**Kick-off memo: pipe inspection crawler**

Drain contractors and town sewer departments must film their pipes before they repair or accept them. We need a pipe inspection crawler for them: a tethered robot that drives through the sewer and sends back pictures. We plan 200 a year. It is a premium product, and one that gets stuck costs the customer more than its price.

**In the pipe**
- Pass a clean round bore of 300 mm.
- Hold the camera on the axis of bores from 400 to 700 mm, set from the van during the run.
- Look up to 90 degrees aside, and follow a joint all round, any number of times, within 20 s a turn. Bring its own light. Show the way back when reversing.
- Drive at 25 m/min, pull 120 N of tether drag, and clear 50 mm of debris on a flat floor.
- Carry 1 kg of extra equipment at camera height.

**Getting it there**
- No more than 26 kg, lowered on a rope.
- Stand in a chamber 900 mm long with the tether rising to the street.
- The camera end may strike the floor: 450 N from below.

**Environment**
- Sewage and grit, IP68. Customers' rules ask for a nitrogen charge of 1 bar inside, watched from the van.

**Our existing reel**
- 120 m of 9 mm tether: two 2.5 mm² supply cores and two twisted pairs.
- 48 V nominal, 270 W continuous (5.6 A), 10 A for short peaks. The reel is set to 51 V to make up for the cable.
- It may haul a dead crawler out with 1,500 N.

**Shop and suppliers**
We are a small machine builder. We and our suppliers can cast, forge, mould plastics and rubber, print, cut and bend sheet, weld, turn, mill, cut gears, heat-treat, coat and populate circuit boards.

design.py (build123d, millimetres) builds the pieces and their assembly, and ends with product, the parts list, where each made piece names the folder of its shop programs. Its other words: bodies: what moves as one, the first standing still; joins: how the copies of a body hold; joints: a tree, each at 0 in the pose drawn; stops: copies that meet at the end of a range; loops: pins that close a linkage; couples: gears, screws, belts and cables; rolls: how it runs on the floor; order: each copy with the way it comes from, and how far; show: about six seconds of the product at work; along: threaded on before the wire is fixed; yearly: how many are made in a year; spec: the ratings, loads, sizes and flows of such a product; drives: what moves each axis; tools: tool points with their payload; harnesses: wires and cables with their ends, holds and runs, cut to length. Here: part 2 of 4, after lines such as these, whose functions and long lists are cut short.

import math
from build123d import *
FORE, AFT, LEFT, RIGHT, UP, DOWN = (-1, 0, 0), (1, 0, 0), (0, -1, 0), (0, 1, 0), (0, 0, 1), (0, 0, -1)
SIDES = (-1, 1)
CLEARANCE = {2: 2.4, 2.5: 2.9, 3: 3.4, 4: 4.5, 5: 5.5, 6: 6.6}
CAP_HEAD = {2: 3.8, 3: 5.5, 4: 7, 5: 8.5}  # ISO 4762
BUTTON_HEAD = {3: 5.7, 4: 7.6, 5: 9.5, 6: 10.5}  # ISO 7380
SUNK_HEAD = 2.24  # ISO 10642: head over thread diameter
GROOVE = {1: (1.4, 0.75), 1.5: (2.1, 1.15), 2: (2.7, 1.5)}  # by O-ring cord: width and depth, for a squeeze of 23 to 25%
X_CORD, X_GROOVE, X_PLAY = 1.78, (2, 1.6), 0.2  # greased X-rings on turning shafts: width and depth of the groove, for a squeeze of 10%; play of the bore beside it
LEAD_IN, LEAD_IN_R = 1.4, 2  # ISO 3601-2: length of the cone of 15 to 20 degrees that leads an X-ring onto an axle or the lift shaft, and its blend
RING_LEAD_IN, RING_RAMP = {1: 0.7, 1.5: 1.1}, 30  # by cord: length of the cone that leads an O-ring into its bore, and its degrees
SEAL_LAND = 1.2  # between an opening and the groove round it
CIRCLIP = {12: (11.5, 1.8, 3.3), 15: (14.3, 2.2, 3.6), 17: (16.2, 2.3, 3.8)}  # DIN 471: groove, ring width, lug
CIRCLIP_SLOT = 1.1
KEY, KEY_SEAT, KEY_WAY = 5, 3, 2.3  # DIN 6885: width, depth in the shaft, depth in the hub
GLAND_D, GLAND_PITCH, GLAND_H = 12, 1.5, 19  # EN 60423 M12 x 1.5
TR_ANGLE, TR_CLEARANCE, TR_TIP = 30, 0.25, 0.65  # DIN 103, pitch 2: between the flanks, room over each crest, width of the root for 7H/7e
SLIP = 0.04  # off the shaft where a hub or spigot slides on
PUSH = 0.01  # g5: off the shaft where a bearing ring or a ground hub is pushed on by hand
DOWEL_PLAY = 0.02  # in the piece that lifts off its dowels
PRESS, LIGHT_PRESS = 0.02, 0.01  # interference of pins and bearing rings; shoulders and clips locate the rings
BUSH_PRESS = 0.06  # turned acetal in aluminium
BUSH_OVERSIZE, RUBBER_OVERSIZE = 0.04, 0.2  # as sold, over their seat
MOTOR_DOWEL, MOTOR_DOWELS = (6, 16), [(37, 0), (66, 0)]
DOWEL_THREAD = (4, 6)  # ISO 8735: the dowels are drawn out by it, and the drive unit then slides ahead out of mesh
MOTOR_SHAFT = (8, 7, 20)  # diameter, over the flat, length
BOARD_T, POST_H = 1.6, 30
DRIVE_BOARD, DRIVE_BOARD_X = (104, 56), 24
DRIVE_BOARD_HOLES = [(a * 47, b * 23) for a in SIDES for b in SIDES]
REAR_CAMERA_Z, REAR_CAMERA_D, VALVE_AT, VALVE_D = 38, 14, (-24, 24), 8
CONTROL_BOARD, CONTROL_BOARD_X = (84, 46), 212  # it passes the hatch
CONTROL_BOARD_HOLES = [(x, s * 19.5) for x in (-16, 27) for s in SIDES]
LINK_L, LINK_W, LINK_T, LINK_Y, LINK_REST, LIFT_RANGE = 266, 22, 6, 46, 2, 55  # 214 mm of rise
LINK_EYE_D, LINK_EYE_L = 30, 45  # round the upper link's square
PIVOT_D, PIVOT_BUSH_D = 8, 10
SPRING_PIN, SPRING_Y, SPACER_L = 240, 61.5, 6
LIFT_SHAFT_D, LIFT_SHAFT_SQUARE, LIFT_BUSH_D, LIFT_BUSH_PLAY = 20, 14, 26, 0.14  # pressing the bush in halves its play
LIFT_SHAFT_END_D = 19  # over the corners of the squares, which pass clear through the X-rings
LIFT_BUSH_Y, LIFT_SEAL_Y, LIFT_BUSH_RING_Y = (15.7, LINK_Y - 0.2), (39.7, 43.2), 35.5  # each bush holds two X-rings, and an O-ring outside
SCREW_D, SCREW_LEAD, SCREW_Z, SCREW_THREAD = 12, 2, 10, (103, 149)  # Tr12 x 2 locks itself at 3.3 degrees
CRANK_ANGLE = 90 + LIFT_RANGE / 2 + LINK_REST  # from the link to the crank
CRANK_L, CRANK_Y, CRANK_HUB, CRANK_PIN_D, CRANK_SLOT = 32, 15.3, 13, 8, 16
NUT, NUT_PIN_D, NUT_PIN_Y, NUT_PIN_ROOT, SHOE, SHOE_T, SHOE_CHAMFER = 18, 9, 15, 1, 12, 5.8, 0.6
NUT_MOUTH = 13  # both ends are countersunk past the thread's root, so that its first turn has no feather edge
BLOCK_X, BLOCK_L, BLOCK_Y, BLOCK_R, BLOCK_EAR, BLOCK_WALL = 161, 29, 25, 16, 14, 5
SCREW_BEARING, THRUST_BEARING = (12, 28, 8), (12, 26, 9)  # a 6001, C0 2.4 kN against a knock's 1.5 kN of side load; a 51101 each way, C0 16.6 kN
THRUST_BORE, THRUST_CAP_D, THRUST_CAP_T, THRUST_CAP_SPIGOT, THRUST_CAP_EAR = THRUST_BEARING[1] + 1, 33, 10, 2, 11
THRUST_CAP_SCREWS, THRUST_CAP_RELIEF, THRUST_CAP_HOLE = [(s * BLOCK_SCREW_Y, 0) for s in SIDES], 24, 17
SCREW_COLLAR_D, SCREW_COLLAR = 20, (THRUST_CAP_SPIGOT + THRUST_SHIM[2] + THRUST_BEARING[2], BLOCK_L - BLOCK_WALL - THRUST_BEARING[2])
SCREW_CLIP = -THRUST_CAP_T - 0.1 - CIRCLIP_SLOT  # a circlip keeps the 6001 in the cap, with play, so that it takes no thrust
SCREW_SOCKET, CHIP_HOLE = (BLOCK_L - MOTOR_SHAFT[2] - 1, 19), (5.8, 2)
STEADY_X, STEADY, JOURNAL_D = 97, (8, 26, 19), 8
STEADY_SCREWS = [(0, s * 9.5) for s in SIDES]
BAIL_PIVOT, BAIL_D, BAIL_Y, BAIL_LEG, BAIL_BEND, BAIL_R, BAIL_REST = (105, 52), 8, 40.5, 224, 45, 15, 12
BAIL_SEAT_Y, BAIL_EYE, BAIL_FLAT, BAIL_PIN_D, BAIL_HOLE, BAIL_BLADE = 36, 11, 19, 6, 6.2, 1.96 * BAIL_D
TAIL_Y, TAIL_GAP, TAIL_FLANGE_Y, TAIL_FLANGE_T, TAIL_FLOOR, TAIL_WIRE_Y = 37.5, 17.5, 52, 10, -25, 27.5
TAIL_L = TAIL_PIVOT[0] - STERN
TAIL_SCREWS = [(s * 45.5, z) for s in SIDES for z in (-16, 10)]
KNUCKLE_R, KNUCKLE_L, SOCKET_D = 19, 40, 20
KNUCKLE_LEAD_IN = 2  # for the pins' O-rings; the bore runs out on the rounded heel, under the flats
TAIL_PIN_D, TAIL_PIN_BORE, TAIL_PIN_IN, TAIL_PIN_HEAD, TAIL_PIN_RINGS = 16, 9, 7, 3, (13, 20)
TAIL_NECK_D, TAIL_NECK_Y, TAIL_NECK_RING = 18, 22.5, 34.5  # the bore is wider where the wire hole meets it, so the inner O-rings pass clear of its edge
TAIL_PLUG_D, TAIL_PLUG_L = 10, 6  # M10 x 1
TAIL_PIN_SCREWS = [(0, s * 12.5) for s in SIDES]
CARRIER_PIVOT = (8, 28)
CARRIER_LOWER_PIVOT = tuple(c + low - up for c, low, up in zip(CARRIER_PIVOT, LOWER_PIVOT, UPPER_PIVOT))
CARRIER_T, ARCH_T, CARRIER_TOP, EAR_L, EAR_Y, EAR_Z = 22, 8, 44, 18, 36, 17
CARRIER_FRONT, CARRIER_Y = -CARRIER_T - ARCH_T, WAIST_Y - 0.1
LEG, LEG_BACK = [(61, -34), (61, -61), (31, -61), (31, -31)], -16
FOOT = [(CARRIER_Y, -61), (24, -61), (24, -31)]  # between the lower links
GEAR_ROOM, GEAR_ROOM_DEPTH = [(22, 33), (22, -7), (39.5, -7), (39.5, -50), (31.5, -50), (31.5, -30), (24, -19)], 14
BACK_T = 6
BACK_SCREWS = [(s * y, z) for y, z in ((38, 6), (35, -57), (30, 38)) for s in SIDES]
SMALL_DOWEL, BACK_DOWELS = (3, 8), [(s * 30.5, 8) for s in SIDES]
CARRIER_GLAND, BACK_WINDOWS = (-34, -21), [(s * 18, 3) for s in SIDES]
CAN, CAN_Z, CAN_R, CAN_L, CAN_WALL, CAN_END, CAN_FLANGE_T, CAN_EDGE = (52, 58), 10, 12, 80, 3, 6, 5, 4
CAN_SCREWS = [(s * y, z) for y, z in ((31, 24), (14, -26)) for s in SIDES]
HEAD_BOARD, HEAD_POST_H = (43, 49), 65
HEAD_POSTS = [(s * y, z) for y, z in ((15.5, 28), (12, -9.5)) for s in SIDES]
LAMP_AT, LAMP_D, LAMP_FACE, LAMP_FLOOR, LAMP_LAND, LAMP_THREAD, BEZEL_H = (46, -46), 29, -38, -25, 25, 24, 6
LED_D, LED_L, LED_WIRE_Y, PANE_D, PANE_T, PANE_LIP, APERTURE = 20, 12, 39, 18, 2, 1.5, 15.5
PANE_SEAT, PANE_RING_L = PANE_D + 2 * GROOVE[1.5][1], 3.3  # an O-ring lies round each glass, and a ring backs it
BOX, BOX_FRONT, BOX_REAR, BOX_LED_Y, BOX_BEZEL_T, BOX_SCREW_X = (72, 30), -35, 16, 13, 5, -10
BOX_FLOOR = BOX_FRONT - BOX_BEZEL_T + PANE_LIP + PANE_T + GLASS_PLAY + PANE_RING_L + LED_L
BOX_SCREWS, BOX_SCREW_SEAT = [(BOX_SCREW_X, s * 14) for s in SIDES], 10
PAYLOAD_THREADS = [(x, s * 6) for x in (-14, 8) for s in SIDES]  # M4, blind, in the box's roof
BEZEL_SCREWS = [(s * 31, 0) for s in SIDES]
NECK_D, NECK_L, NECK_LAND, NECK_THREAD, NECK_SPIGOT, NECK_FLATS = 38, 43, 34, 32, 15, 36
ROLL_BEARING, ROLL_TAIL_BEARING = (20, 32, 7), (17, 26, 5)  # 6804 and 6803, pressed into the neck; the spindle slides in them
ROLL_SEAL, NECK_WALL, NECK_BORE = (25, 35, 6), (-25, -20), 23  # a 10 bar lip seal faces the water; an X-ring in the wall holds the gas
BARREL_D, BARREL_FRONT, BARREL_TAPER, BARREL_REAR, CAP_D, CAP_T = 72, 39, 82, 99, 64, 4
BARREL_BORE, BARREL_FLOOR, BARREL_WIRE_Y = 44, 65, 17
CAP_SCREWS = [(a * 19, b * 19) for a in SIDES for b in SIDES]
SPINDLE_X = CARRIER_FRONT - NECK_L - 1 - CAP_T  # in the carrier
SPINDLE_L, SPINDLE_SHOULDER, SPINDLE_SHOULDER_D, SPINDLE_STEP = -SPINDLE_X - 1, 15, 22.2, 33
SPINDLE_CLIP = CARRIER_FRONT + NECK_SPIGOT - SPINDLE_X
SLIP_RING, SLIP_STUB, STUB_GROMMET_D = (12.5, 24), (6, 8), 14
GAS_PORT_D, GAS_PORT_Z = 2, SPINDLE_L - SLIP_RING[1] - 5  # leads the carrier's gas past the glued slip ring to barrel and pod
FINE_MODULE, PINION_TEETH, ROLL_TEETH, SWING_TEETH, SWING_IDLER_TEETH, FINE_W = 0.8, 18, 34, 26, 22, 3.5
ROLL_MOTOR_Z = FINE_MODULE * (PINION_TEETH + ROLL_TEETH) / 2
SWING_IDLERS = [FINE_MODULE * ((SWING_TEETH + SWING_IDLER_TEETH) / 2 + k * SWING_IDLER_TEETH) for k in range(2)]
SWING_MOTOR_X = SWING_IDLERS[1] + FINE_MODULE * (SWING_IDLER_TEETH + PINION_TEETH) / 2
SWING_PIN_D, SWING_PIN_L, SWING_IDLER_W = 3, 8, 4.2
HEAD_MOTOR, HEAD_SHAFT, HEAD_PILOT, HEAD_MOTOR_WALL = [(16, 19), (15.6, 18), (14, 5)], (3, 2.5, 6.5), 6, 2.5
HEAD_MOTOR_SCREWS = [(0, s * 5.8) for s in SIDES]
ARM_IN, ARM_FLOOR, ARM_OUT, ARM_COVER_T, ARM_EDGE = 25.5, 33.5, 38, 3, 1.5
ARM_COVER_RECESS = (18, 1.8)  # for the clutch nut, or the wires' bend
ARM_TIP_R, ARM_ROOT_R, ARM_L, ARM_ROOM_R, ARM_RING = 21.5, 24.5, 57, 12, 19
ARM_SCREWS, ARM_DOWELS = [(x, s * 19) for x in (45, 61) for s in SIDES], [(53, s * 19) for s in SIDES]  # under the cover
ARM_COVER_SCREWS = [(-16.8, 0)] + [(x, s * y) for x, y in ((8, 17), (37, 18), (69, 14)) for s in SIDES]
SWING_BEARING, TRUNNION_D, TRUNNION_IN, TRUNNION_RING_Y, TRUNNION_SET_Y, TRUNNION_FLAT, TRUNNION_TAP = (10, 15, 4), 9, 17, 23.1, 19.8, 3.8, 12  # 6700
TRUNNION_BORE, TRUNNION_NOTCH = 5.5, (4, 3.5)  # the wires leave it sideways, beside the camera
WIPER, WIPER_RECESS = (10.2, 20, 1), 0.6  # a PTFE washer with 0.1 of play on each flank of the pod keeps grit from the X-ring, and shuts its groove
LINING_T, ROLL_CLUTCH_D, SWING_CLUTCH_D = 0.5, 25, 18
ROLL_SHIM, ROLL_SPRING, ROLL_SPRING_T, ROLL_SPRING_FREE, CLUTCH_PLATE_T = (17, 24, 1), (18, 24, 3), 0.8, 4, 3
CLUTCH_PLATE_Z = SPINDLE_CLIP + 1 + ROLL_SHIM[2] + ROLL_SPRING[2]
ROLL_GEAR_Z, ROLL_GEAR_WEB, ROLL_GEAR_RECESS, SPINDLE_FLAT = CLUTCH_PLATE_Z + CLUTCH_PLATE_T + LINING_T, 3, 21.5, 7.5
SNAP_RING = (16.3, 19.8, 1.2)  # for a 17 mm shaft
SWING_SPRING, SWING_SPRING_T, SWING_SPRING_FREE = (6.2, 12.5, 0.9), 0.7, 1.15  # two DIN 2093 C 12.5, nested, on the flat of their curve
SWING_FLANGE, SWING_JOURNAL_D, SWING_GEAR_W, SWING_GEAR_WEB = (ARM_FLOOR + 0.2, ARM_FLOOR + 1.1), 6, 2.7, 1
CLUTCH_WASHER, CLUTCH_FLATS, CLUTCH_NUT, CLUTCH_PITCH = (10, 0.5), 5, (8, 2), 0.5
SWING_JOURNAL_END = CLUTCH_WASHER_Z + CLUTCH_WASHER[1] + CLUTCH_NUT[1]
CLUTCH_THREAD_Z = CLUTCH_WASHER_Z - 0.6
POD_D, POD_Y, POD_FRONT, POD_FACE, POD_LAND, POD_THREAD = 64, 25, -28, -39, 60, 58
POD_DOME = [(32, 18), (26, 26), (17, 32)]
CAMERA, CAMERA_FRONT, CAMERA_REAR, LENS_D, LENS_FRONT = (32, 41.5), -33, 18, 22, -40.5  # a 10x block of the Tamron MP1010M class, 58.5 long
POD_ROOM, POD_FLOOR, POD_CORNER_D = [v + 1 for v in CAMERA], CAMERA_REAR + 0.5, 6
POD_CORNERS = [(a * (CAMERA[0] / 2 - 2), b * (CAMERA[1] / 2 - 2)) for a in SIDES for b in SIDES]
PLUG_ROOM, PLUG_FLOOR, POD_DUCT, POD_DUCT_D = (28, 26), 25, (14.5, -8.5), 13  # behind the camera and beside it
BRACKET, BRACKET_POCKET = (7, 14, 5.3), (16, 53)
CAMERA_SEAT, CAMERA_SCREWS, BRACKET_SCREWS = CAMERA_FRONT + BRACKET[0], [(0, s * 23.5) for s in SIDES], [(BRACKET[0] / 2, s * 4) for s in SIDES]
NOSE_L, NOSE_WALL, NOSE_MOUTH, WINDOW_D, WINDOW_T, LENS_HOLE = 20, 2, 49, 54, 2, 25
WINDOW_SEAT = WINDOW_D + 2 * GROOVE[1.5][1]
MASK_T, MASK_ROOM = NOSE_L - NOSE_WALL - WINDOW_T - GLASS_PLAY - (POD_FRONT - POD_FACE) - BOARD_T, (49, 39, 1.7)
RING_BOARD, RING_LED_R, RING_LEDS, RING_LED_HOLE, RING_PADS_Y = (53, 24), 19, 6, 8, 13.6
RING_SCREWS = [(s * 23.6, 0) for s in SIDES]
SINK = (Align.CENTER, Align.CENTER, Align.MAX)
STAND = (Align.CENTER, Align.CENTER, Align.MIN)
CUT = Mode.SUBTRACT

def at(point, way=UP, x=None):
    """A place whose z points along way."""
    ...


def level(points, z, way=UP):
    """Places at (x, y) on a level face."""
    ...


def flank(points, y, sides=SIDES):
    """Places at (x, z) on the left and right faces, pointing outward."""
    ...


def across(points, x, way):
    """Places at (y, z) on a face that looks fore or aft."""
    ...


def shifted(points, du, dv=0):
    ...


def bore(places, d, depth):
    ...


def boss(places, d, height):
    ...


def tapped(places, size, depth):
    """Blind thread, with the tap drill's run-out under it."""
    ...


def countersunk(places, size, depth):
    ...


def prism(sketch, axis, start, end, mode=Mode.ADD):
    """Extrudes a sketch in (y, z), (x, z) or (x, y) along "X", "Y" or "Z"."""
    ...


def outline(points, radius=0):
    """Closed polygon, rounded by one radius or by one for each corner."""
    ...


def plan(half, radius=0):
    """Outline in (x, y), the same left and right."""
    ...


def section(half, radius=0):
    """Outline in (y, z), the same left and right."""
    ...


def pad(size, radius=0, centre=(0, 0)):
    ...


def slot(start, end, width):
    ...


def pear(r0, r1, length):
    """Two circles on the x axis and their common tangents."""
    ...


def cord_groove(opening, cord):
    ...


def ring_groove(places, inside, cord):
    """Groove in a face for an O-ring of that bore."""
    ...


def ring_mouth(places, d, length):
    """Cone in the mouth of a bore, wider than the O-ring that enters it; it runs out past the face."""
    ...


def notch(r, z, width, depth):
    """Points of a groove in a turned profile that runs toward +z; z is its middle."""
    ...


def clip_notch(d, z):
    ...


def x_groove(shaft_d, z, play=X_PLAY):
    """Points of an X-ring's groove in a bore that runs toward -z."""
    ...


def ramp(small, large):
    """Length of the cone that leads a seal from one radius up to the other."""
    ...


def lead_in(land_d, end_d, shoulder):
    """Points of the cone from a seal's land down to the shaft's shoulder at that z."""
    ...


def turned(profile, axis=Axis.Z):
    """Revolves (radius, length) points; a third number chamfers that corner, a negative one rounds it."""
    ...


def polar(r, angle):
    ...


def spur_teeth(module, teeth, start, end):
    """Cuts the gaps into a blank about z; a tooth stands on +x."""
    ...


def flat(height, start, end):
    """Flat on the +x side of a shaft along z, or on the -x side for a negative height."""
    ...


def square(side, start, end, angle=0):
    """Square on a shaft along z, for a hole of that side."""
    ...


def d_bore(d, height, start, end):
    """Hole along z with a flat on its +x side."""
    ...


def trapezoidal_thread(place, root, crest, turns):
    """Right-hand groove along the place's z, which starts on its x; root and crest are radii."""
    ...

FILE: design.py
def make_thrust_cap():
    """Carries the screw's radial bearing; z points ahead from the block's face."""
    with BuildSketch() as flange:
        Circle(THRUST_CAP_D / 2)
        add(slot(*THRUST_CAP_SCREWS, THRUST_CAP_EAR))
        fillet(flange.vertices().sort_by_distance((0, 0, 0))[:4], 3.2)
    with BuildPart() as cap:
        prism(flange.sketch, "Z", 0, THRUST_CAP_T)
        turned([(0, -THRUST_CAP_SPIGOT), ((THRUST_BORE - SLIP) / 2, -THRUST_CAP_SPIGOT, 0.3), ((THRUST_BORE - SLIP) / 2, 0), (0, 0)])
        bore([at((0, 0, THRUST_CAP_T))], SCREW_BEARING[1] - LIGHT_PRESS, SCREW_BEARING[2])
        bore([at((0, 0, THRUST_CAP_T))], THRUST_CAP_RELIEF, SCREW_BEARING[2] + 0.5)
        bore([at((0, 0, THRUST_CAP_T))], THRUST_CAP_HOLE, THRUST_CAP_T + THRUST_CAP_SPIGOT)
        countersunk(level(THRUST_CAP_SCREWS, THRUST_CAP_T), 4, THRUST_CAP_T)
    return cap.part


def make_lift_screw(threaded=True):
    """Floats on the flat of the gearhead's shaft, which gives torque only; z = 0 in the bearing block's front face."""
    r, journal, tip = SCREW_D / 2, (JOURNAL_D - 0.05) / 2, STEADY_X - STEADY[0] / 2 - BLOCK_X
    start, collar, (front, rear), end = SCREW_THREAD[0] - BLOCK_X, SCREW_COLLAR_D / 2, SCREW_COLLAR, SCREW_SOCKET[1]
    d, over_flat, _ = MOTOR_SHAFT
    with BuildPart() as screw:
        turned([(0, tip), (journal, tip, 0.5), (journal, start), (r, start, 1.5), *clip_notch(SCREW_D, SCREW_CLIP + CIRCLIP_SLOT / 2), (r, front),
                (collar, front, 0.3), (collar, rear, 0.3), (r, rear), (r, end, 0.5), (0, end)])
        d_bore(d + SLIP, over_flat - (d - SLIP) / 2, *SCREW_SOCKET)
        bore([at((0, 0, SCREW_SOCKET[0]))], *CHIP_HOLE)
        if threaded:
            turns = (SCREW_THREAD[1] - SCREW_THREAD[0]) // SCREW_LEAD + 1
            trapezoidal_thread(at((0, 0, start - SCREW_LEAD), UP, FORE), r - SCREW_LEAD / 2 - TR_CLEARANCE, r, turns)
    return screw.part


def make_steady():
    """Carries the screw's free end."""
    thick, width, height = STEADY
    with BuildPart() as steady:
        Box(thick, width, height, align=STAND)
        bore([at((thick / 2, 0, SCREW_Z), AFT)], PIVOT_BUSH_D, thick)
        bore(level(STEADY_SCREWS, height), CLEARANCE[3], height)
    return steady.part


def make_lift_nut(threaded=True):
    core = SCREW_D - SCREW_LEAD
    with BuildPart() as nut:
        Box(NUT, NUT, NUT)
        boss(flank([(0, 0)], NUT / 2), NUT_PIN_D - 0.06, NUT_PIN_Y - NUT / 2)
        fillet(nut.edges().filter_by(GeomType.CIRCLE).sort_by(Axis.Y)[1:3], NUT_PIN_ROOT)
        with Locations(at((NUT / 2, 0, 0), AFT), at((-NUT / 2, 0, 0), FORE)):
            CounterSinkHole(core / 2, NUT_MOUTH / 2, NUT / 2, 90)
        if threaded:
            trapezoidal_thread(at((-NUT / 2 - SCREW_LEAD, 0, 0), AFT, LEFT), SCREW_D / 2 + TR_CLEARANCE, core / 2, NUT // SCREW_LEAD + 2)
    return nut.part


def make_crank_shoe():
    """Turns on a pin of the nut and slides, greased, in the crank's fork."""
    with BuildPart() as shoe:
        prism(pad(2 * [SHOE - 0.06], 0.8), "Z", 0, SHOE_T)
        bore([at((0, 0, SHOE_T))], NUT_PIN_D, SHOE_T)
        Cone(NUT_PIN_D / 2 + SHOE_CHAMFER, NUT_PIN_D / 2 - SHOE_CHAMFER, 2 * SHOE_CHAMFER, align=STAND, mode=CUT)  # clears the pin's root
    return shoe.part


def make_crank():
    """The shaft's axis is y; the fork points along +x."""
    with BuildPart() as crank:
        prism(plan([(-CRANK_HUB, CRANK_HUB), (CRANK_SLOT + 3, CRANK_HUB), (CRANK_L, 10.5)], [CRANK_HUB - 0.5, 20, 3]), "Y", -CRANK_Y, CRANK_Y)
        prism(plan([(CRANK_SLOT, SHOE / 2), (CRANK_L + 5, SHOE / 2)], [2.7, 0]), "Y", -CRANK_Y, CRANK_Y, CUT)
        prism(plan([(CRANK_HUB, NUT / 2 + 0.3), (CRANK_L, NUT / 2 + 0.3)]), "Z", -CRANK_HUB, CRANK_HUB, CUT)
        bore(flank([(0, 0)], CRANK_Y), LIFT_SHAFT_D, CRANK_Y)
        bore([at((-CRANK_HUB, 0, 0), FORE)], CRANK_PIN_D - PRESS, 2 * CRANK_HUB)
    return crank.part


def make_lift_shaft():
    """A polished lead-in at each end takes the X-rings from the square up to the land."""
    (r, land_end), (corner, _) = lead_in(LIFT_SHAFT_D - SLIP, LIFT_SHAFT_END_D, LINK_Y)
    end = LINK_Y + LINK_T - 0.3
    half = [(r, land_end, -LEAD_IN_R), (corner, LINK_Y), (corner, end, 0.8), (0, end)]
    with BuildPart() as shaft:
        turned([(radius, -z, *edge) for radius, z, *edge in half[::-1]] + half)
        for s in SIDES:
            square(LIFT_SHAFT_SQUARE, s * LINK_Y, s * end, CRANK_ANGLE)
            tapped([at((0, 0, s * end), (0, 0, s))], 6, 11.5)
        bore([at((0, r, 0), RIGHT)], CRANK_PIN_D - PRESS, LIFT_SHAFT_D)
    return shaft.part


def make_lift_bush():
    """Bearing and seal housing in one; it is pressed in with its X-rings greased. z is the distance from the crawler's middle."""
    inside, outside, (start, end) = (LIFT_SHAFT_D - SLIP + LIFT_BUSH_PLAY) / 2, (LIFT_BUSH_D + BUSH_PRESS) / 2, LIFT_BUSH_Y
    with BuildPart() as bush:
        turned([(inside, start, 0.5), (outside, start, 0.8), *notch(outside, LIFT_BUSH_RING_Y, *GROOVE[1.5]), (outside, end, 0.3), (inside, end),
                *[p for z in LIFT_SEAL_Y[::-1] for p in x_groove(LIFT_SHAFT_D - SLIP, z, LIFT_BUSH_PLAY)]])
    return bush.part


def make_upper_link():
    with BuildPart() as link:
        prism(slot((0, 0), (LINK_L, 0), LINK_W), "Z", 0, LINK_T)
        prism(pear(LINK_EYE_D / 2, LINK_W / 2, LINK_EYE_L), "Z", 0, LINK_T)
        prism(pad(2 * [LIFT_SHAFT_SQUARE]), "Z", 0, LINK_T, CUT)
        bore([at((LINK_L, 0, LINK_T))], PIVOT_BUSH_D, LINK_T)
        bore([at((SPRING_PIN, 0, LINK_T))], 6, LINK_T)
    return link.part


def make_lower_link():
    with BuildPart() as link:
        prism(slot((0, 0), (LINK_L, 0), LINK_W), "Z", 0, LINK_T)
        bore(level([(0, 0), (LINK_L, 0)], LINK_T), PIVOT_BUSH_D, LINK_T)
    return link.part


# ---- Bail and tail
def make_bail():
    """Cold-drawn rod, by which a rope lowers the crawler. The pivot's axis is y; both ends are hammered flat against their inner side."""
    tip = BAIL_LEG + BAIL_Y / math.tan(math.radians(BAIL_BEND))
    flat_end, thick, wide = BAIL_FLAT - BAIL_EYE, 0.4 * BAIL_D, BAIL_BLADE
    round_start = flat_end + 1.2 * BAIL_D
    with BuildPart() as bail:
        with BuildLine() as path:
            FilletPolyline((round_start, -BAIL_Y), (BAIL_LEG, -BAIL_Y), (tip, 0), (BAIL_LEG, BAIL_Y), (round_start, BAIL_Y), radius=BAIL_R)
        with BuildSketch(Plane.YZ.offset(round_start)):
            with Locations((-BAIL_Y, 0)):
                Circle(BAIL_D / 2)
        sweep(path=path.wire())
        for s in SIDES:
            blade = pad((thick, wide), centre=(s * (BAIL_Y - (BAIL_D - thick) / 2), 0))
            prism(blade, "X", -BAIL_EYE, flat_end)
            rod = Face(Wire([Edge.make_circle(BAIL_D / 2, start_angle=a, end_angle=a + 90) for a in (-135, -45, 45, 135)]))
            loft([Plane.YZ.offset(flat_end) * blade.face(), Plane.YZ.offset(round_start) * Pos(s * BAIL_Y, 0) * rod])
        bore(flank([(0, 0)], BAIL_Y), BAIL_HOLE, BAIL_D)
    return bail.part


def tail_channel():
    return slot((0, 0), (TAIL_WIRE_Y, 0), 11)


def make_tail_bracket():
    """The swivel's axis is y. The knuckle stops on the floor when level and on the front wall when upright."""
    with BuildPart() as bracket:
        prism(outline([(-TAIL_L, TAIL_FLOOR), (KNUCKLE_R, TAIL_FLOOR), (KNUCKLE_R, KNUCKLE_R), (-TAIL_L, KNUCKLE_R)], [0, 4, 15, 0]), "Y", -TAIL_Y, TAIL_Y)
        prism(section([(TAIL_FLANGE_Y, TAIL_FLOOR), (TAIL_FLANGE_Y, KNUCKLE_R)]), "X", -TAIL_L, TAIL_FLANGE_T - TAIL_L)
        prism(plan([(-KNUCKLE_R, TAIL_GAP), (KNUCKLE_R, TAIL_GAP)], [8.5, 0]), "Z", -KNUCKLE_R, KNUCKLE_R, CUT)
        bore(flank([(0, 0)], TAIL_Y), TAIL_PIN_D, TAIL_Y)
        bore(flank([(0, 0)], TAIL_Y), TAIL_NECK_D, TAIL_Y - TAIL_NECK_Y)
        for y, d in ((TAIL_Y, TAIL_NECK_D), (TAIL_NECK_Y, TAIL_PIN_D)):
            ring_mouth(flank([(0, 0)], y), d, RING_LEAD_IN[1.5])
        tapped(flank(TAIL_PIN_SCREWS, TAIL_Y), 3, 6)
        prism(tail_channel(), "X", -TAIL_L, 14 - TAIL_L, CUT)
        prism(cord_groove(tail_channel(), 1.5), "X", -TAIL_L, GROOVE[1.5][1] - TAIL_L, CUT)
        bore([at((-TAIL_L, TAIL_WIRE_Y, 0), FORE)], TAIL_PIN_BORE, TAIL_L)
        bore(across(TAIL_SCREWS, -TAIL_L, FORE), CLEARANCE[5], TAIL_FLANGE_T)
    return bracket.part


def make_knuckle():
    side = TAIL_GAP - 0.2
    with BuildPart() as knuckle:
        turned([(0, -15), (KNUCKLE_R, -15, -15), (KNUCKLE_R, KNUCKLE_L, 1), (SOCKET_D / 2, KNUCKLE_L), (SOCKET_D / 2, KNUCKLE_L - 12),
                (SOCKET_D / 2 - 0.5, KNUCKLE_L - 12), (SOCKET_D / 2 - 0.5, KNUCKLE_L - 16), (6, KNUCKLE_L - 16), (6, 0), (0, 0)])
        for s in SIDES:
            prism(pad((2 * KNUCKLE_R, 2 * KNUCKLE_L)), "Y", s * side, s * KNUCKLE_R, CUT)
        bore(flank([(0, 0)], KNUCKLE_R), TAIL_PIN_D, KNUCKLE_R)
        ring_mouth(flank([(0, 0)], side), TAIL_PIN_D, KNUCKLE_LEAD_IN)
    return knuckle.part


def make_tail_pin():
    """Hollow, with a window toward the hull. The wires are drawn out of its open end and fed back through the window; a screw plug then shuts it."""
    r, neck, head = (TAIL_PIN_D - 0.06) / 2, (TAIL_NECK_D - 0.1) / 2, TAIL_Y + TAIL_PIN_HEAD
    with BuildPart() as pin:
        turned([(TAIL_PIN_BORE / 2, TAIL_PIN_IN, 1), (r, TAIL_PIN_IN, 0.8), *[p for z in TAIL_PIN_RINGS for p in notch(r, z, *GROOVE[1.5])], (r, TAIL_NECK_Y + 0.2),
                (neck, TAIL_NECK_Y + 0.2, 0.3), *notch(neck, TAIL_NECK_RING, *GROOVE[1.5]), (neck, TAIL_Y), (17, TAIL_Y), (17, head, 0.5), (TAIL_PIN_BORE / 2, head)])
        bore([at((0, 0, head))], TAIL_PLUG_D, TAIL_PLUG_L + 1.5)
        bore([at((-neck, 0, TAIL_WIRE_Y), FORE)], TAIL_PIN_BORE - 1, neck)
        countersunk(level(TAIL_PIN_SCREWS, head), 3, TAIL_PIN_HEAD)
    return pin.part


# ---- Carrier and lamps
LEG_RADII, FOOT_RADII = [15, 10, 10, 6.5], [6, 6, 6.5]


def gear_room():
    return section(GEAR_ROOM, [4, 5, 6, 3.5, 3.5, 10, 6])


def can_section(grow=0):
    return pad([v + 2 * grow for v in CAN], CAN_R + grow, (0, CAN_Z))


def box_room():
    return slot((-BOX_LED_Y, 0), (BOX_LED_Y, 0), LED_D + 0.4)


def make_carrier():
    lamps, neck = across([(s * LAMP_AT[0], LAMP_AT[1]) for s in SIDES], LAMP_FACE, FORE), [at((CARRIER_FRONT, 0, 0), FORE)]
    shoulder = [(CARRIER_Y - 5, CARRIER_TOP), (CARRIER_Y, CARRIER_TOP - 5)]
    with BuildPart() as carrier:
        prism(section(shoulder + FOOT, [0, 0] + FOOT_RADII), "X", -CARRIER_T, 0)
        prism(section([(CARRIER_Y, 0), (CARRIER_Y, -13)] + LEG, [0, 6.5] + LEG_RADII), "X", -CARRIER_T, LEG_BACK)
        prism(section([(13, 28), (30, 12), (50, 4)] + LEG, [12, 30, 8] + LEG_RADII), "X", CARRIER_FRONT, -CARRIER_T)
        for s in SIDES:
            prism(outline([(s * y, z) for y, z in shoulder + [(CARRIER_Y, EAR_Z), (EAR_Y, EAR_Z), (EAR_Y, CARRIER_TOP)]]), "X", 0, EAR_L)
            boss([at((LAMP_FACE, s * LAMP_AT[0], LAMP_AT[1]), AFT)], LAMP_D, CARRIER_FRONT - LAMP_FACE)
        prism(gear_room(), "X", -GEAR_ROOM_DEPTH, 0, CUT)
        prism(cord_groove(gear_room(), 1.5), "X", -GROOVE[1.5][1], 0, CUT)
        bore(neck, NECK_LAND, 6.5)
        ring_mouth(neck, NECK_LAND, RING_LEAD_IN[1.5])
        bore(neck, NECK_THREAD, -CARRIER_FRONT)  # M32 x 1
        for d, depth in ((LAMP_LAND, 4), (LAMP_THREAD, 11), (LAMP_THREAD - 1, 12.6), (LED_D + 0.4, LAMP_FLOOR - LAMP_FACE)):
            bore(lamps, d, depth)  # M24 x 1
        ring_mouth(lamps, LAMP_LAND, RING_LEAD_IN[1])
        bore(across([(s * LED_WIRE_Y, LAMP_AT[1]) for s in SIDES], LAMP_FLOOR, FORE), 6, 15)
        bore(flank([CARRIER_PIVOT], CARRIER_Y), 6, CARRIER_Y - EAR_Y)
        tapped(flank([CARRIER_LOWER_PIVOT], CARRIER_Y), 6, 10)
        tapped(across(BACK_SCREWS + CAN_SCREWS, 0, AFT) + level(BOX_SCREWS, CARRIER_TOP), 3, 7)
        bore(across(BACK_DOWELS, 0, AFT), SMALL_DOWEL[0] - PRESS, SMALL_DOWEL[1] / 2 + 0.7)
        bore([at((BOX_SCREW_X, 0, CARRIER_TOP))], 5.5, 12)
    return carrier.part

def make_back_plate():
    rear = lambda points: across(points, BACK_T, AFT)
    with BuildPart() as plate:
        prism(section([(EAR_Y - 0.5, CARRIER_TOP - 0.5), (EAR_Y - 0.5, EAR_Z - 4), (CARRIER_Y, EAR_Z - 10)] + FOOT, [3, 5.5, 3] + FOOT_RADII), "X", 0, BACK_T)
        for y, z in BACK_WINDOWS:
            prism(slot((y, z - 5), (y, z + 5), 7), "X", 0, BACK_T, CUT)
        bore(rear([(0, ROLL_MOTOR_Z)]), HEAD_MOTOR[0][0] + 0.5, BACK_T - HEAD_MOTOR_WALL)
        bore(rear([(0, ROLL_MOTOR_Z)]), HEAD_PILOT + 0.1, BACK_T)
        countersunk(across([(y, ROLL_MOTOR_Z) for _, y in HEAD_MOTOR_SCREWS], 0, FORE), 2, BACK_T)
        bore(rear([(0, 0)]), STUB_GROMMET_D, BACK_T)  # the slip ring's plug passes it
        bore(rear([CARRIER_GLAND]), GLAND_D, BACK_T)
        bore(rear(HEAD_POSTS), 3, BACK_T)
        bore(rear(BACK_SCREWS + CAN_SCREWS), CLEARANCE[3], BACK_T)
        bore(rear(BACK_DOWELS), SMALL_DOWEL[0] + DOWEL_PLAY, BACK_T)
    return plate.part


def make_motor_can():
    (ear_y, ear_z), (foot_y, foot_z) = CAN_SCREWS[1], CAN_SCREWS[3]
    flange = [(21, 42.5), (ear_y + 4, ear_z + 4), (ear_y + 4, ear_z - 6), (28.5, -12), (foot_y + 5, foot_z - 4.5)]
    with BuildPart() as can:
        prism(can_section(), "X", 0, CAN_L)
        fillet(can.edges().group_by(Axis.X)[-1], CAN_EDGE)
        prism(section(flange, 5), "X", 0, CAN_FLANGE_T)
        prism(can_section(-CAN_WALL), "X", 0, CAN_L - CAN_END, CUT)
        prism(cord_groove(can_section(-CAN_WALL), 1.5), "X", 0, GROOVE[1.5][1], CUT)
        bore(across(CAN_SCREWS, 0, FORE), CLEARANCE[3], CAN_FLANGE_T)
        bore([at((CAN_L, 0, CAN_Z), AFT)], VALVE_D, CAN_END)  # M8 x 1
    return can.part


def make_lamp_box():
    half, r = (BOX[0] - BOX[1]) / 2, BOX[1] / 2
    under = [at((BOX_SCREW_X, 0, -r), DOWN)]
    with BuildPart() as box:
        prism(slot((-half, 0), (half, 0), BOX[1]), "X", BOX_FRONT, BOX_REAR)
        chamfer(box.edges().group_by(Axis.X)[-1], 2)
        prism(box_room(), "X", BOX_FRONT, BOX_FLOOR, CUT)
        prism(slot((-BOX_LED_Y, 0), (BOX_LED_Y, 0), 7), "X", BOX_FRONT, BOX_FLOOR + 6.5, CUT)
        prism(cord_groove(box_room(), 1), "X", BOX_FRONT, BOX_FRONT + GROOVE[1][1], CUT)
        bore([at((BOX_FRONT, 0, 0), FORE)], 6.5, BOX_SCREW_X - BOX_FRONT + 4)
        bore(under, 5.5, r)
        bore(under, 10.5, GROOVE[1.5][1])
        bore(level(BOX_SCREWS, r), CLEARANCE[3], BOX[1])
        bore(level(BOX_SCREWS, r), 6.5, r - BOX_SCREW_SEAT)
        tapped(level(PAYLOAD_THREADS, r), 4, 7.2)
        tapped(across(BEZEL_SCREWS, BOX_FRONT, FORE), 3, 6)
    return box.part


def make_box_bezel():
    half, panes = (BOX[0] - BOX[1]) / 2, level([(s * BOX_LED_Y, 0) for s in SIDES], 0, DOWN)
    with BuildPart() as bezel:
        prism(slot((-half, 0), (half, 0), BOX[1]), "Z", 0, BOX_BEZEL_T)
        chamfer(bezel.edges().group_by(Axis.Z)[-1], 1)
        bore(panes, PANE_SEAT, BOX_BEZEL_T - PANE_LIP)
        bore(panes, APERTURE, BOX_BEZEL_T)
        countersunk(level(BEZEL_SCREWS, BOX_BEZEL_T), 3, BOX_BEZEL_T)
    return bezel.part


def make_lamp_bezel():
    land, thread, inside = (LAMP_LAND - 0.06) / 2, LAMP_THREAD / 2, PANE_SEAT / 2
    with BuildPart() as bezel:
        turned([(inside, -9, 0.4), (thread, -9, 0.6), (thread, -5.4), (thread - 0.7, -5.4), (thread - 0.7, -3.6), (land, -3.6), *notch(land, -1.8, *GROOVE[1]), (land, 0),
                (LAMP_D / 2, 0), (LAMP_D / 2, BEZEL_H, 1.2), (APERTURE / 2, BEZEL_H, 0.6), (APERTURE / 2, BEZEL_H - PANE_LIP), (inside, BEZEL_H - PANE_LIP)])
    return bezel.part


def make_pane_ring():
    """Stands on the rim of a lamp, and backs its pane and O-ring against the water."""
    with BuildPart() as ring:
        turned([(APERTURE / 2, 0), (PANE_SEAT / 2 - 0.05, 0), (PANE_SEAT / 2 - 0.05, PANE_RING_L), (APERTURE / 2, PANE_RING_L)])
    return ring.part


# ---- Camera head
def make_neck():
    land, thread, front, rear = (NECK_LAND - SLIP) / 2, NECK_THREAD / 2, (ROLL_BEARING[1] - LIGHT_PRESS) / 2, (ROLL_TAIL_BEARING[1] - LIGHT_PRESS) / 2
    seat, tail_seat = SPINDLE_X - CARRIER_FRONT + SPINDLE_SHOULDER + ROLL_BEARING[2], NECK_SPIGOT - ROLL_TAIL_BEARING[2]
    seal, wall, lip = ROLL_SEAL[1] / 2, (ROLL_BEARING[0] + X_PLAY) / 2, ROLL_SEAL[2] - NECK_L
    with BuildPart() as neck:
        turned([(seal, -NECK_L, 0.5), (NECK_D / 2, -NECK_L, 0.4), (NECK_D / 2, 0), (land, 0), *notch(land, 3, *GROOVE[1.5]), (land, 6), (thread - 0.8, 6), (thread - 0.8, 8),
                (thread, 8), (thread, NECK_SPIGOT, 0.7), (rear, NECK_SPIGOT, 0.3), (rear, tail_seat), (NECK_BORE / 2, tail_seat), (NECK_BORE / 2, NECK_WALL[1]),
                (wall, NECK_WALL[1]), *x_groove(ROLL_BEARING[0], sum(NECK_WALL) / 2), (wall, NECK_WALL[0]), (14, NECK_WALL[0]), (14, seat), (front, seat), (front, lip, 0.3), (seal, lip)])
        for s in SIDES:
            flat(s * NECK_FLATS / 2, -14, -3)  # for a spanner
    return neck.part


def make_spindle():
    """Both seal lands are induction hardened to 52 HRC and ground, and a polished ramp leads up to each."""
    spigot, land, seat, tail = (BARREL_BORE - SLIP) / 2, ROLL_SEAL[0] / 2, (ROLL_BEARING[0] - PUSH) / 2, (ROLL_TAIL_BEARING[0] - PUSH) / 2
    pocket, end, shoulder = SLIP_RING[0] / 2 + 0.05, (ROLL_TAIL_BEARING[0] - SLIP) / 2, SPINDLE_SHOULDER_D / 2
    with BuildPart() as spindle:
        turned([(5, -6, 1), (spigot, -6, 0.6), *notch(spigot, -3, *GROOVE[1.5]), (spigot, 0), (CAP_D / 2, 0), (CAP_D / 2, CAP_T, 1), (land, CAP_T),
                (land, SPINDLE_SHOULDER - ramp(shoulder, land), -2), (shoulder, SPINDLE_SHOULDER), (seat, SPINDLE_SHOULDER),
                (seat, SPINDLE_STEP - ramp(tail, seat), -2), (tail, SPINDLE_STEP), *clip_notch(2 * tail, SPINDLE_CLIP + CIRCLIP_SLOT / 2)[:3],
                (end, SPINDLE_CLIP + CIRCLIP_SLOT), *notch(end, ROLL_GEAR_Z + ROLL_GEAR_WEB + SNAP_RING[2] / 2 - 0.05, SNAP_RING[2] + 0.1, end - SNAP_RING[0] / 2),
                (end, SPINDLE_L, 0.3), (pocket, SPINDLE_L), (pocket, SPINDLE_L - SLIP_RING[1]), (5, SPINDLE_L - SLIP_RING[1])])
        flat(SPINDLE_FLAT, CLUTCH_PLATE_Z - 1, SPINDLE_L)
        bore([at((tail, 0, GAS_PORT_Z), AFT)], GAS_PORT_D, tail)
        countersunk(level(CAP_SCREWS, CAP_T), 3, CAP_T)
    return spindle.part


def make_clutch_plate():
    """Slides on the spindle's flat and presses the lining on the roll gear."""
    with BuildPart() as plate:
        Cylinder(ROLL_CLUTCH_D / 2, CLUTCH_PLATE_T, align=STAND)
        d_bore(ROLL_TAIL_BEARING[0], SPINDLE_FLAT + SLIP / 2, 0, CLUTCH_PLATE_T)
    return plate.part


def clutch_gear(teeth, bore_d, width, recess, web):
    tip = FINE_MODULE * (teeth / 2 + 1)
    with BuildPart() as gear:
        turned([(bore_d / 2, 0), (tip, 0), (tip, width), (recess / 2, width), (recess / 2, web), (bore_d / 2, web)])
        spur_teeth(FINE_MODULE, teeth, 0, width)
    return gear.part


def make_roll_gear():
    return clutch_gear(ROLL_TEETH, ROLL_TAIL_BEARING[0], SPINDLE_L - ROLL_GEAR_Z, ROLL_GEAR_RECESS, ROLL_GEAR_WEB)


def make_swing_gear():
    return clutch_gear(SWING_TEETH, SWING_JOURNAL_D, SWING_GEAR_W, SWING_SPRING[1] + 0.5, SWING_GEAR_WEB)


def make_head_pinion():
    """The flat of the motor shaft drives it; retaining compound keeps it on."""
    d, over_flat, _ = HEAD_SHAFT
    with BuildPart() as pinion:
        Cylinder(FINE_MODULE * (PINION_TEETH / 2 + 1), FINE_W, align=STAND)
        spur_teeth(FINE_MODULE, PINION_TEETH, 0, FINE_W)
        d_bore(d + SLIP, over_flat - (d - SLIP) / 2, 0, FINE_W)
    return pinion.part


def make_swing_idler():
    r, tip = (SWING_PIN_D + 0.05) / 2, FINE_MODULE * (SWING_IDLER_TEETH / 2 + 1)
    with BuildPart() as gear:
        turned([(r, 0, 0.3), (tip, 0), (tip, SWING_IDLER_W), (r, SWING_IDLER_W, 0.3)])
        spur_teeth(FINE_MODULE, SWING_IDLER_TEETH, 0, SWING_IDLER_W)
    return gear.part


def make_head_barrel():
    with BuildPart() as barrel:
        turned([(0, BARREL_FRONT), (BARREL_D / 2, BARREL_FRONT, 1.5), (BARREL_D / 2, BARREL_TAPER, -40), (CAP_D / 2, BARREL_REAR),
                (BARREL_BORE / 2, BARREL_REAR, 0.8), (BARREL_BORE / 2, BARREL_FLOOR), (0, BARREL_FLOOR)], Axis.X)
        for s in SIDES:
            prism(slot((0, 0), (ARM_L - 1, 0), 2 * ARM_ROOT_R + 3), "Y", s * ARM_IN, s * BARREL_D, CUT)
        bore(flank([(SWING_MOTOR_X, 0)], ARM_IN), HEAD_MOTOR[0][0] + 0.5, ARM_IN)
        bore([at((BARREL_FLOOR, BARREL_WIRE_Y, 0), AFT)], 9, BARREL_FLOOR - SWING_MOTOR_X)
        tapped(flank(ARM_SCREWS, ARM_IN), 2.5, 8.3)
        bore(flank(ARM_DOWELS, ARM_IN), SMALL_DOWEL[0] - PRESS, SMALL_DOWEL[1] / 2 + 0.7)
        tapped(across(CAP_SCREWS, BARREL_REAR, AFT), 3, 7)
    return barrel.part


def arm_room():
    return slot((0, 0), (SWING_MOTOR_X, 0), 2 * ARM_ROOM_R)


def make_fork_arm():
    """One piece for both sides: gears run in the left one, wires in the right. z is the distance from the head's middle."""
    motor, thick = [at((SWING_MOTOR_X, 0, ARM_IN), DOWN)], ARM_OUT - ARM_IN
    with BuildPart() as arm:
        prism(pear(ARM_TIP_R, ARM_ROOT_R, ARM_L), "Z", ARM_IN, ARM_OUT)
        prism(arm_room(), "Z", ARM_FLOOR, ARM_OUT, CUT)
        prism(cord_groove(arm_room(), 1), "Z", ARM_OUT - GROOVE[1][1], ARM_OUT, CUT)
        bore([at((0, 0, ARM_FLOOR))], SWING_BEARING[1] - LIGHT_PRESS, SWING_BEARING[2])
        bore([at((0, 0, ARM_FLOOR))], SWING_BEARING[1] - 2, SWING_BEARING[2] + 0.3)
        bore([at((0, 0, ARM_FLOOR))], SWING_BEARING[0] + X_PLAY, thick)
        bore(level([(x, 0) for x in SWING_IDLERS], ARM_FLOOR), SWING_PIN_D - PRESS, 4.5)
        bore(motor, HEAD_MOTOR[0][0] + 0.5, ARM_FLOOR - HEAD_MOTOR_WALL - ARM_IN)
        bore(motor, HEAD_PILOT + 0.1, thick)
        ring_groove(motor, ARM_RING, 1.5)
        countersunk(level(shifted(HEAD_MOTOR_SCREWS, SWING_MOTOR_X), ARM_FLOOR), 2, HEAD_MOTOR_WALL)
        bore([at((0, 0, ARM_IN), DOWN)], WIPER[1] + 0.2, WIPER_RECESS)
        bore([at((0, 0, ARM_IN), DOWN)], SWING_BEARING[0] + 2 * X_GROOVE[1], WIPER_RECESS + X_GROOVE[0])
        countersunk(level(ARM_SCREWS, ARM_OUT), 2.5, thick)
        bore(level(ARM_DOWELS, ARM_OUT), SMALL_DOWEL[0] + DOWEL_PLAY, thick)
        tapped(level(ARM_COVER_SCREWS, ARM_OUT), 2.5, 6)
    return arm.part


def make_arm_cover():
    with BuildPart() as cover:
        prism(pear(ARM_TIP_R, ARM_ROOT_R, ARM_L), "Z", 0, ARM_COVER_T)
        fillet(cover.edges().group_by(Axis.Z)[-1], ARM_EDGE)
        bore([at((0, 0, 0), DOWN)], *ARM_COVER_RECESS)
        countersunk(level(ARM_COVER_SCREWS, ARM_COVER_T), 2.5, ARM_COVER_T)
    return cover.part


def trunnion_ramp():
    r, seat, start = (TRUNNION_D - SLIP) / 2, (SWING_BEARING[0] - PUSH) / 2, POD_Y - 0.2
    return [(r, start), (seat, start + ramp(r, seat))]


def trunnion_stem():
    """Its O-ring stands still in the pod; the X-ring runs on the bearing's seat."""
    (r, _), (seat, _) = trunnion_ramp()
    return [(r, TRUNNION_IN, 0.5), *notch(r, TRUNNION_RING_Y, *GROOVE[1]), *trunnion_ramp(), (seat, ARM_FLOOR), (5.9, ARM_FLOOR)]


def make_gear_trunnion():
    """The swing gear turns on its journal. The nut on its M6 x 0.5 end sets the disc springs, and is then locked with threadlocker."""
    (start, face), flange, journal = SWING_FLANGE, SWING_CLUTCH_D / 2, (SWING_JOURNAL_D - SLIP) / 2
    with BuildPart() as trunnion:
        stem = trunnion_stem()
        turned([(0, TRUNNION_IN), *stem, (stem[-1][0], start), (flange, start), (flange, face), (journal, face), (journal, SWING_JOURNAL_END, 0.3), (0, SWING_JOURNAL_END)])
        for s in SIDES:
            flat(s * CLUTCH_FLATS / 2, CLUTCH_THREAD_Z, SWING_JOURNAL_END)
        flat(-TRUNNION_FLAT, TRUNNION_SET_Y - 1.8, TRUNNION_SET_Y + 1.8)
    return trunnion.part


def make_clutch_washer():
    """Keyed on the trunnion's flats, so that a slipping gear cannot turn the nut."""
    d, thick = CLUTCH_WASHER
    with BuildSketch() as hole:
        Circle(SWING_JOURNAL_D / 2 + 0.1)
        Rectangle(CLUTCH_FLATS + 0.2, d, mode=Mode.INTERSECT)
    with BuildPart() as washer:
        Cylinder(d / 2, thick, align=STAND)
        prism(hole.sketch, "Z", 0, thick, CUT)
    return washer.part


def make_wire_trunnion():
    width, depth = TRUNNION_NOTCH
    with BuildPart() as trunnion:
        stem = trunnion_stem()
        turned([(TRUNNION_BORE / 2, TRUNNION_IN), *stem, (stem[-1][0], ARM_FLOOR + 1), (TRUNNION_BORE / 2, ARM_FLOOR + 1)])
        flat(-TRUNNION_FLAT, TRUNNION_SET_Y - 1.8, TRUNNION_SET_Y + 1.8)
        prism(pad((width, TRUNNION_D), centre=(0, TRUNNION_D / 2)), "Z", TRUNNION_IN, TRUNNION_IN + depth, CUT)
    return trunnion.part


def make_pod():
    land, thread = (POD_LAND - 0.06) / 2, POD_THREAD / 2
    set_screws = [(s * TRUNNION_SET_Y, 0) for s in SIDES]
    with BuildPart() as pod:
        turned([(0, POD_FACE), (thread, POD_FACE, 0.7), (thread, POD_FRONT - 6.3), (thread - 0.8, POD_FRONT - 6.3), (thread - 0.8, POD_FRONT - 4.5), (land, POD_FRONT - 4.5),
                *notch(land, POD_FRONT - 2.2, *GROOVE[1.5]), (land, POD_FRONT), (POD_D / 2, POD_FRONT), *[(*p, -12) for p in POD_DOME], (0, POD_DOME[-1][1])], Axis.X)
        for s in SIDES:
            prism(plan([(POD_FRONT + 1, POD_D), (POD_D, POD_D)]), "Y", s * POD_Y, s * POD_D, CUT)
        prism(pad(POD_ROOM, 6.5), "X", POD_FACE, POD_FLOOR, CUT)
        bore(across(POD_CORNERS, POD_FACE, FORE), POD_CORNER_D, POD_FLOOR - POD_FACE)
        prism(pad(PLUG_ROOM, 6.5), "X", POD_FACE, PLUG_FLOOR, CUT)
        bore(across([POD_DUCT], POD_FACE, FORE), POD_DUCT_D, PLUG_FLOOR - POD_FACE)
        prism(pad(BRACKET_POCKET, 2.1), "X", POD_FACE, CAMERA_SEAT, CUT)
        bore(flank([(0, 0)], POD_Y), TRUNNION_D, POD_Y)
        with Locations(*flank([(0, 0)], POD_Y)):
            Cone(TRUNNION_D / 2 - 0.5, TRUNNION_D / 2 + 0.5, 1, align=SINK, mode=CUT)  # leads the O-ring in
        bore(across(set_screws, POD_FACE, FORE), CLEARANCE[3], -POD_FACE - TRUNNION_TAP)
        bore(across(set_screws, POD_FACE, FORE), 3, -POD_FACE)
        tapped(across(CAMERA_SCREWS, CAMERA_SEAT, FORE) + across(RING_SCREWS, POD_FACE, FORE), 2, 5.8)
    return pod.part


def make_camera_bracket():
    """Screwed to the camera's top or bottom on z = 0, then with it into the pod."""
    length, _, height = BRACKET
    with BuildPart() as bracket:
        Box(*BRACKET, align=(Align.MIN, Align.CENTER, Align.MIN))
        countersunk(level(BRACKET_SCREWS, height), 2, height)
        bore([at((0, 0, CAMERA_SCREWS[1][1] - CAMERA[1] / 2), FORE)], CLEARANCE[2], length)
    return bracket.part


def make_nose():
    """Screws onto the pod, M58 x 1, and may stop at any angle; z points ahead."""
    land, thread, seat = POD_LAND / 2, POD_THREAD / 2, NOSE_L - NOSE_WALL
    with BuildPart() as nose:
        turned([(land, 0, 0.5), (POD_D / 2, 0), (POD_D / 2, NOSE_L, -3), (NOSE_MOUTH / 2, NOSE_L, 1), (NOSE_MOUTH / 2, seat), (WINDOW_SEAT / 2, seat),
                (WINDOW_SEAT / 2, 15.5), (thread - 0.55, 14.5), (thread - 0.55, 12.5), (thread, 12.5), (thread, 5), (land, 5)])
    return nose.part


def make_lamp_mask():
    """Screwed to the pod with the ring board, so that each hole stands over its LED; it backs the window against the water."""
    d, width, depth = MASK_ROOM
    with BuildSketch() as room:
        Circle(d / 2)
        Rectangle(width, d, mode=Mode.INTERSECT)
        fillet(room.vertices(), 4.5)
    with BuildPart() as mask:
        Cylinder(WINDOW_SEAT / 2 - 0.15, MASK_T, align=STAND)
        prism(room.sketch, "Z", 0, depth, CUT)
        bore([at((0, 0, MASK_T))], LENS_HOLE, MASK_T)
        bore(level([polar(RING_LED_R, (k + 0.5) * math.tau / RING_LEDS) for k in range(RING_LEDS)], MASK_T), RING_LED_HOLE, MASK_T)
        countersunk(level(RING_SCREWS, MASK_T), 2, MASK_T)
    return mask.part


# ---- Circuit boards, bare
def board(shape, holes, d=3.2):
    with BuildPart() as laminate:
        extrude(shape, BOARD_T, dir=UP)
        bore(level(holes, BOARD_T), d, BOARD_T)
    return laminate.part


HEAD_BOARD_HOLES = [(y, z - CAN_Z) for y, z in HEAD_POSTS]


def make_drive_board():
    return board(pad(DRIVE_BOARD, 3), DRIVE_BOARD_HOLES)


def make_control_board():
    return board(pad(CONTROL_BOARD, 3), CONTROL_BOARD_HOLES)


def make_head_board():
    return board(pad(HEAD_BOARD, 8), HEAD_BOARD_HOLES)


def make_ring_board():
    with BuildSketch() as ring:
        Circle(RING_BOARD[0] / 2)
        Circle(RING_BOARD[1] / 2, mode=CUT)
    return board(ring.sketch, RING_SCREWS, 2.2)


# ---- Bought parts
def hexagon(flats, start, end, mode=Mode.ADD):
    prism(outline([polar(flats / 3**0.5, k * math.tau / 6) for k in range(6)]), "Z", start, end, mode)


def make_screw(standard, d, length):
    shank = [(0, -length), (d / 2, -length, 0.1 * d)]
    with BuildPart() as screw:
        if standard == "ISO4762":
            top, key = d, 0.8 * d
            turned(shank + [(d / 2, 0), (CAP_HEAD[d] / 2, 0), (CAP_HEAD[d] / 2, top, 0.1 * d), (0, top)])
        elif standard == "ISO7380":
            top, key, r = 0.55 * d, 0.63 * d, BUTTON_HEAD[d] / 2
            turned(shank + [(d / 2, 0), (r, 0), (r, 0.2 * top), (0.78 * r, 0.75 * top, -0.5 * d), (0.45 * r, top), (0, top)])
        elif standard == "ISO10642":
            top, key = 0, 0.63 * d
            turned(shank + [(d / 2, (1 - SUNK_HEAD) * d / 2), (SUNK_HEAD * d / 2, 0), (0, 0)])
        else:
            top, key = 0, 0.5 * d
            turned(shank + [(d / 2, 0), (0, 0)])
        hexagon(key, top - 0.45 * d, top, CUT)
    return screw.part


def make_shoulder_screw(d, length, thread, reach):
    with BuildPart() as screw:
        turned([(0, -reach), (thread / 2, -reach, 0.5), (thread / 2, 0), (d / 2 - 0.025, 0), (d / 2 - 0.025, length), (d / 2 + 2.5, length), (d / 2 + 2.5, length + 3, 0.6), (0, length + 3)])
        hexagon(d / 2, length + 0.5, length + 3, CUT)
    return screw.part


def make_sleeve(inside, outside, length):
    """Bush, spacer, washer, dowel or pane."""
    edge = min(0.3, length / 6)
    with BuildPart() as sleeve:
        turned([(inside / 2, 0), (outside / 2, 0, edge), (outside / 2, length, edge), (inside / 2, length)])
    return sleeve.part


def make_flanged_bush(inside, seat, length, flange, oversize=BUSH_OVERSIZE):
    outside = seat + oversize
    with BuildPart() as bush:
        turned([(inside / 2, 1 - length), (outside / 2, 1 - length, 0.4), (outside / 2, 0), (flange / 2, 0), (flange / 2, 1), (inside / 2, 1)])
    return bush.part


def make_inner_ring(inside, outside, width):
    r = inside / 2 + 0.16 * (outside - inside)
    with BuildPart() as ring:
        turned([(inside / 2, 0, 0.3), (r, 0), (r, width), (inside / 2, width, 0.3)])
    return ring.part


def make_outer_ring(inside, outside, width):
    """With its balls and shields."""
    r, land = inside / 2 + 0.16 * (outside - inside) + 0.1, inside / 2 + 0.32 * (outside - inside)
    with BuildPart() as ring:
        turned([(r, 0.3), (land, 0.3), (land, 0), (outside / 2, 0, 0.3), (outside / 2, width, 0.3), (land, width), (land, width - 0.3), (r, width - 0.3)])
    return ring.part


def make_needle_bearing(inside, outside, width):
    """Cup and needles as one."""
    return make_sleeve(inside + 0.03, outside, width)


def make_housing_washer(inside, outside, height):
    """Of a thrust bearing, with its balls and cage."""
    pitch, top = (inside + outside) / 4, 0.7 * height - 0.02
    with BuildPart() as washer:
        turned([(inside / 2 + 0.5, 0), (outside / 2, 0, 0.3), (outside / 2, 0.3 * height), (pitch + 2.4, 0.3 * height), (pitch + 2.4, top, 1), (pitch - 2.4, top, 1),
                (pitch - 2.4, 0.3 * height), (inside / 2 + 0.5, 0.3 * height)])
    return washer.part


def make_shaft_washer(inside, outside, height):
    with BuildPart() as washer:
        turned([(inside / 2, 0.7 * height), (outside / 2, 0.7 * height), (outside / 2, height, 0.3), (inside / 2, height, 0.3)])
    return washer.part


def make_disc_spring():
    """At its free height; the two nested discs are drawn as one."""
    inside, outside, _ = SWING_SPRING
    with BuildPart() as spring:
        turned([(inside / 2, SWING_SPRING_FREE - SWING_SPRING_T), (outside / 2, 0), (outside / 2, SWING_SPRING_T), (inside / 2, SWING_SPRING_FREE)])
    return spring.part


def make_wave_spring():
    """Three waves; its two nested turns are drawn as one, 0.2 into the plate that they press."""
    inside, outside, fitted = ROLL_SPRING
    wave, angles = (fitted + 0.2 - ROLL_SPRING_T) / 2, [k * math.tau / 36 for k in range(36)]
    rims = [Edge.make_spline([(*polar(d / 2, a), wave * (1 + math.cos(3 * a))) for a in angles], periodic=True) for d in (inside, outside)]
    with BuildPart() as spring:
        extrude(Face.make_surface_from_curves(*rims), ROLL_SPRING_T, dir=UP)
    return spring.part


def make_snap_ring():
    inside, outside, thick = SNAP_RING
    with BuildPart() as ring:
        turned([(inside / 2, 0), (outside / 2, 0), (outside / 2, thick), (inside / 2, thick)])
        prism(pad((outside, 2), centre=(outside / 2, 0)), "Z", 0, thick, CUT)
    return ring.part


def make_lip_seal(inside, outside, width):
    """Pressure type: a short sprung lip, on a case that reaches in close to the shaft. Its open side, on z = 0, faces the water."""
    profile = [(0.12, 1), (0.12, 0.65), (0, 0.42), (0, 0.35), (0.2, 0.2), (0.45, 0.2), (0.45, 0.62), (0.7, 0.62), (0.7, 0), (0.93, 0), (1, 0.1), (1, 0.88), (0.9, 1)]
    with BuildPart() as seal:
        turned([((inside + a * (outside + RUBBER_OVERSIZE - inside)) / 2, -b * width) for a, b in profile])
    return seal.part


def make_x_ring(shaft_d):
    """Four-lipped ring, drawn about the middle of its groove."""
    with BuildPart() as ring:
        with BuildSketch(Plane.XZ) as cord:
            with Locations(((shaft_d + X_GROOVE[1]) / 2, 0)):
                RectangleRounded(X_CORD, X_CORD, 0.2 * X_CORD)
                with PolarLocations(0.7 * X_CORD, 4):
                    Circle(0.33 * X_CORD, mode=CUT)
        revolve(cord.sketch, Axis.Z)
    return ring.part


def make_o_ring(inside, cord):
    with BuildPart() as ring:
        Torus((inside + cord) / 2, cord / 2)
    return ring.part


def make_cord_seal(opening, cord):
    """O-ring as it lies in the groove round an opening; the groove's face is z = 0."""
    width, depth = GROOVE[cord]
    path = Pos(0, 0, cord / 2 - depth) * opening.face().outer_wire().offset_2d(SEAL_LAND + width / 2)
    with BuildPart() as seal:
        with BuildSketch(Plane(path @ 0, x_dir=UP, z_dir=path % 0)):
            Circle(cord / 2)
        sweep(path=path)
    return seal.part


def make_circlip(d):
    groove, width, lug = CIRCLIP[d]
    with BuildPart() as clip:
        with BuildSketch():
            with Locations((0, 0.2 * width)):
                Circle(groove / 2 + 0.8 * width)
            Rectangle(10, groove / 2 + lug, align=(Align.CENTER, Align.MAX))
            Circle(groove / 2 + lug, mode=Mode.INTERSECT)
            Circle(groove / 2, mode=CUT)
            Rectangle(3.3, d, align=(Align.CENTER, Align.MAX), mode=CUT)
        extrude(amount=1)
    return clip.part


def make_key(length):
    with BuildPart() as key:
        prism(slot((0, (KEY - length) / 2), (0, (length - KEY) / 2), KEY), "X", 0, KEY)
    return key.part


def make_square_key(length):
    with BuildPart() as key:
        Box(KEY, KEY, length, align=(Align.MIN, Align.CENTER, Align.MIN))
        chamfer(key.edges().filter_by(Axis.Z), 0.25)
    return key.part


def make_pull_dowel():
    """Its thread opens on z = 0; a flat lets the air out of the blind hole, and is left off"""
    d, length = MOTOR_DOWEL
    with BuildPart() as dowel:
        turned([(0, 0), (d / 2, 0, 0.3), (d / 2, length, 0.5), (0, length)])
        tapped([at((0, 0, 0), DOWN)], *DOWEL_THREAD)
    return dowel.part


def make_clutch_nut():
    flats, height = CLUTCH_NUT
    with BuildPart() as nut:
        hexagon(flats, 0, height)
        bore([at((0, 0, height))], SWING_JOURNAL_D, height)
    return nut.part


def make_standoff(length):
    with BuildPart() as post:
        hexagon(5.5, 0, length)
        Cylinder(1.5, 6, align=SINK)
        bore([at((0, 0, length))], 3, 6)
    return post.part
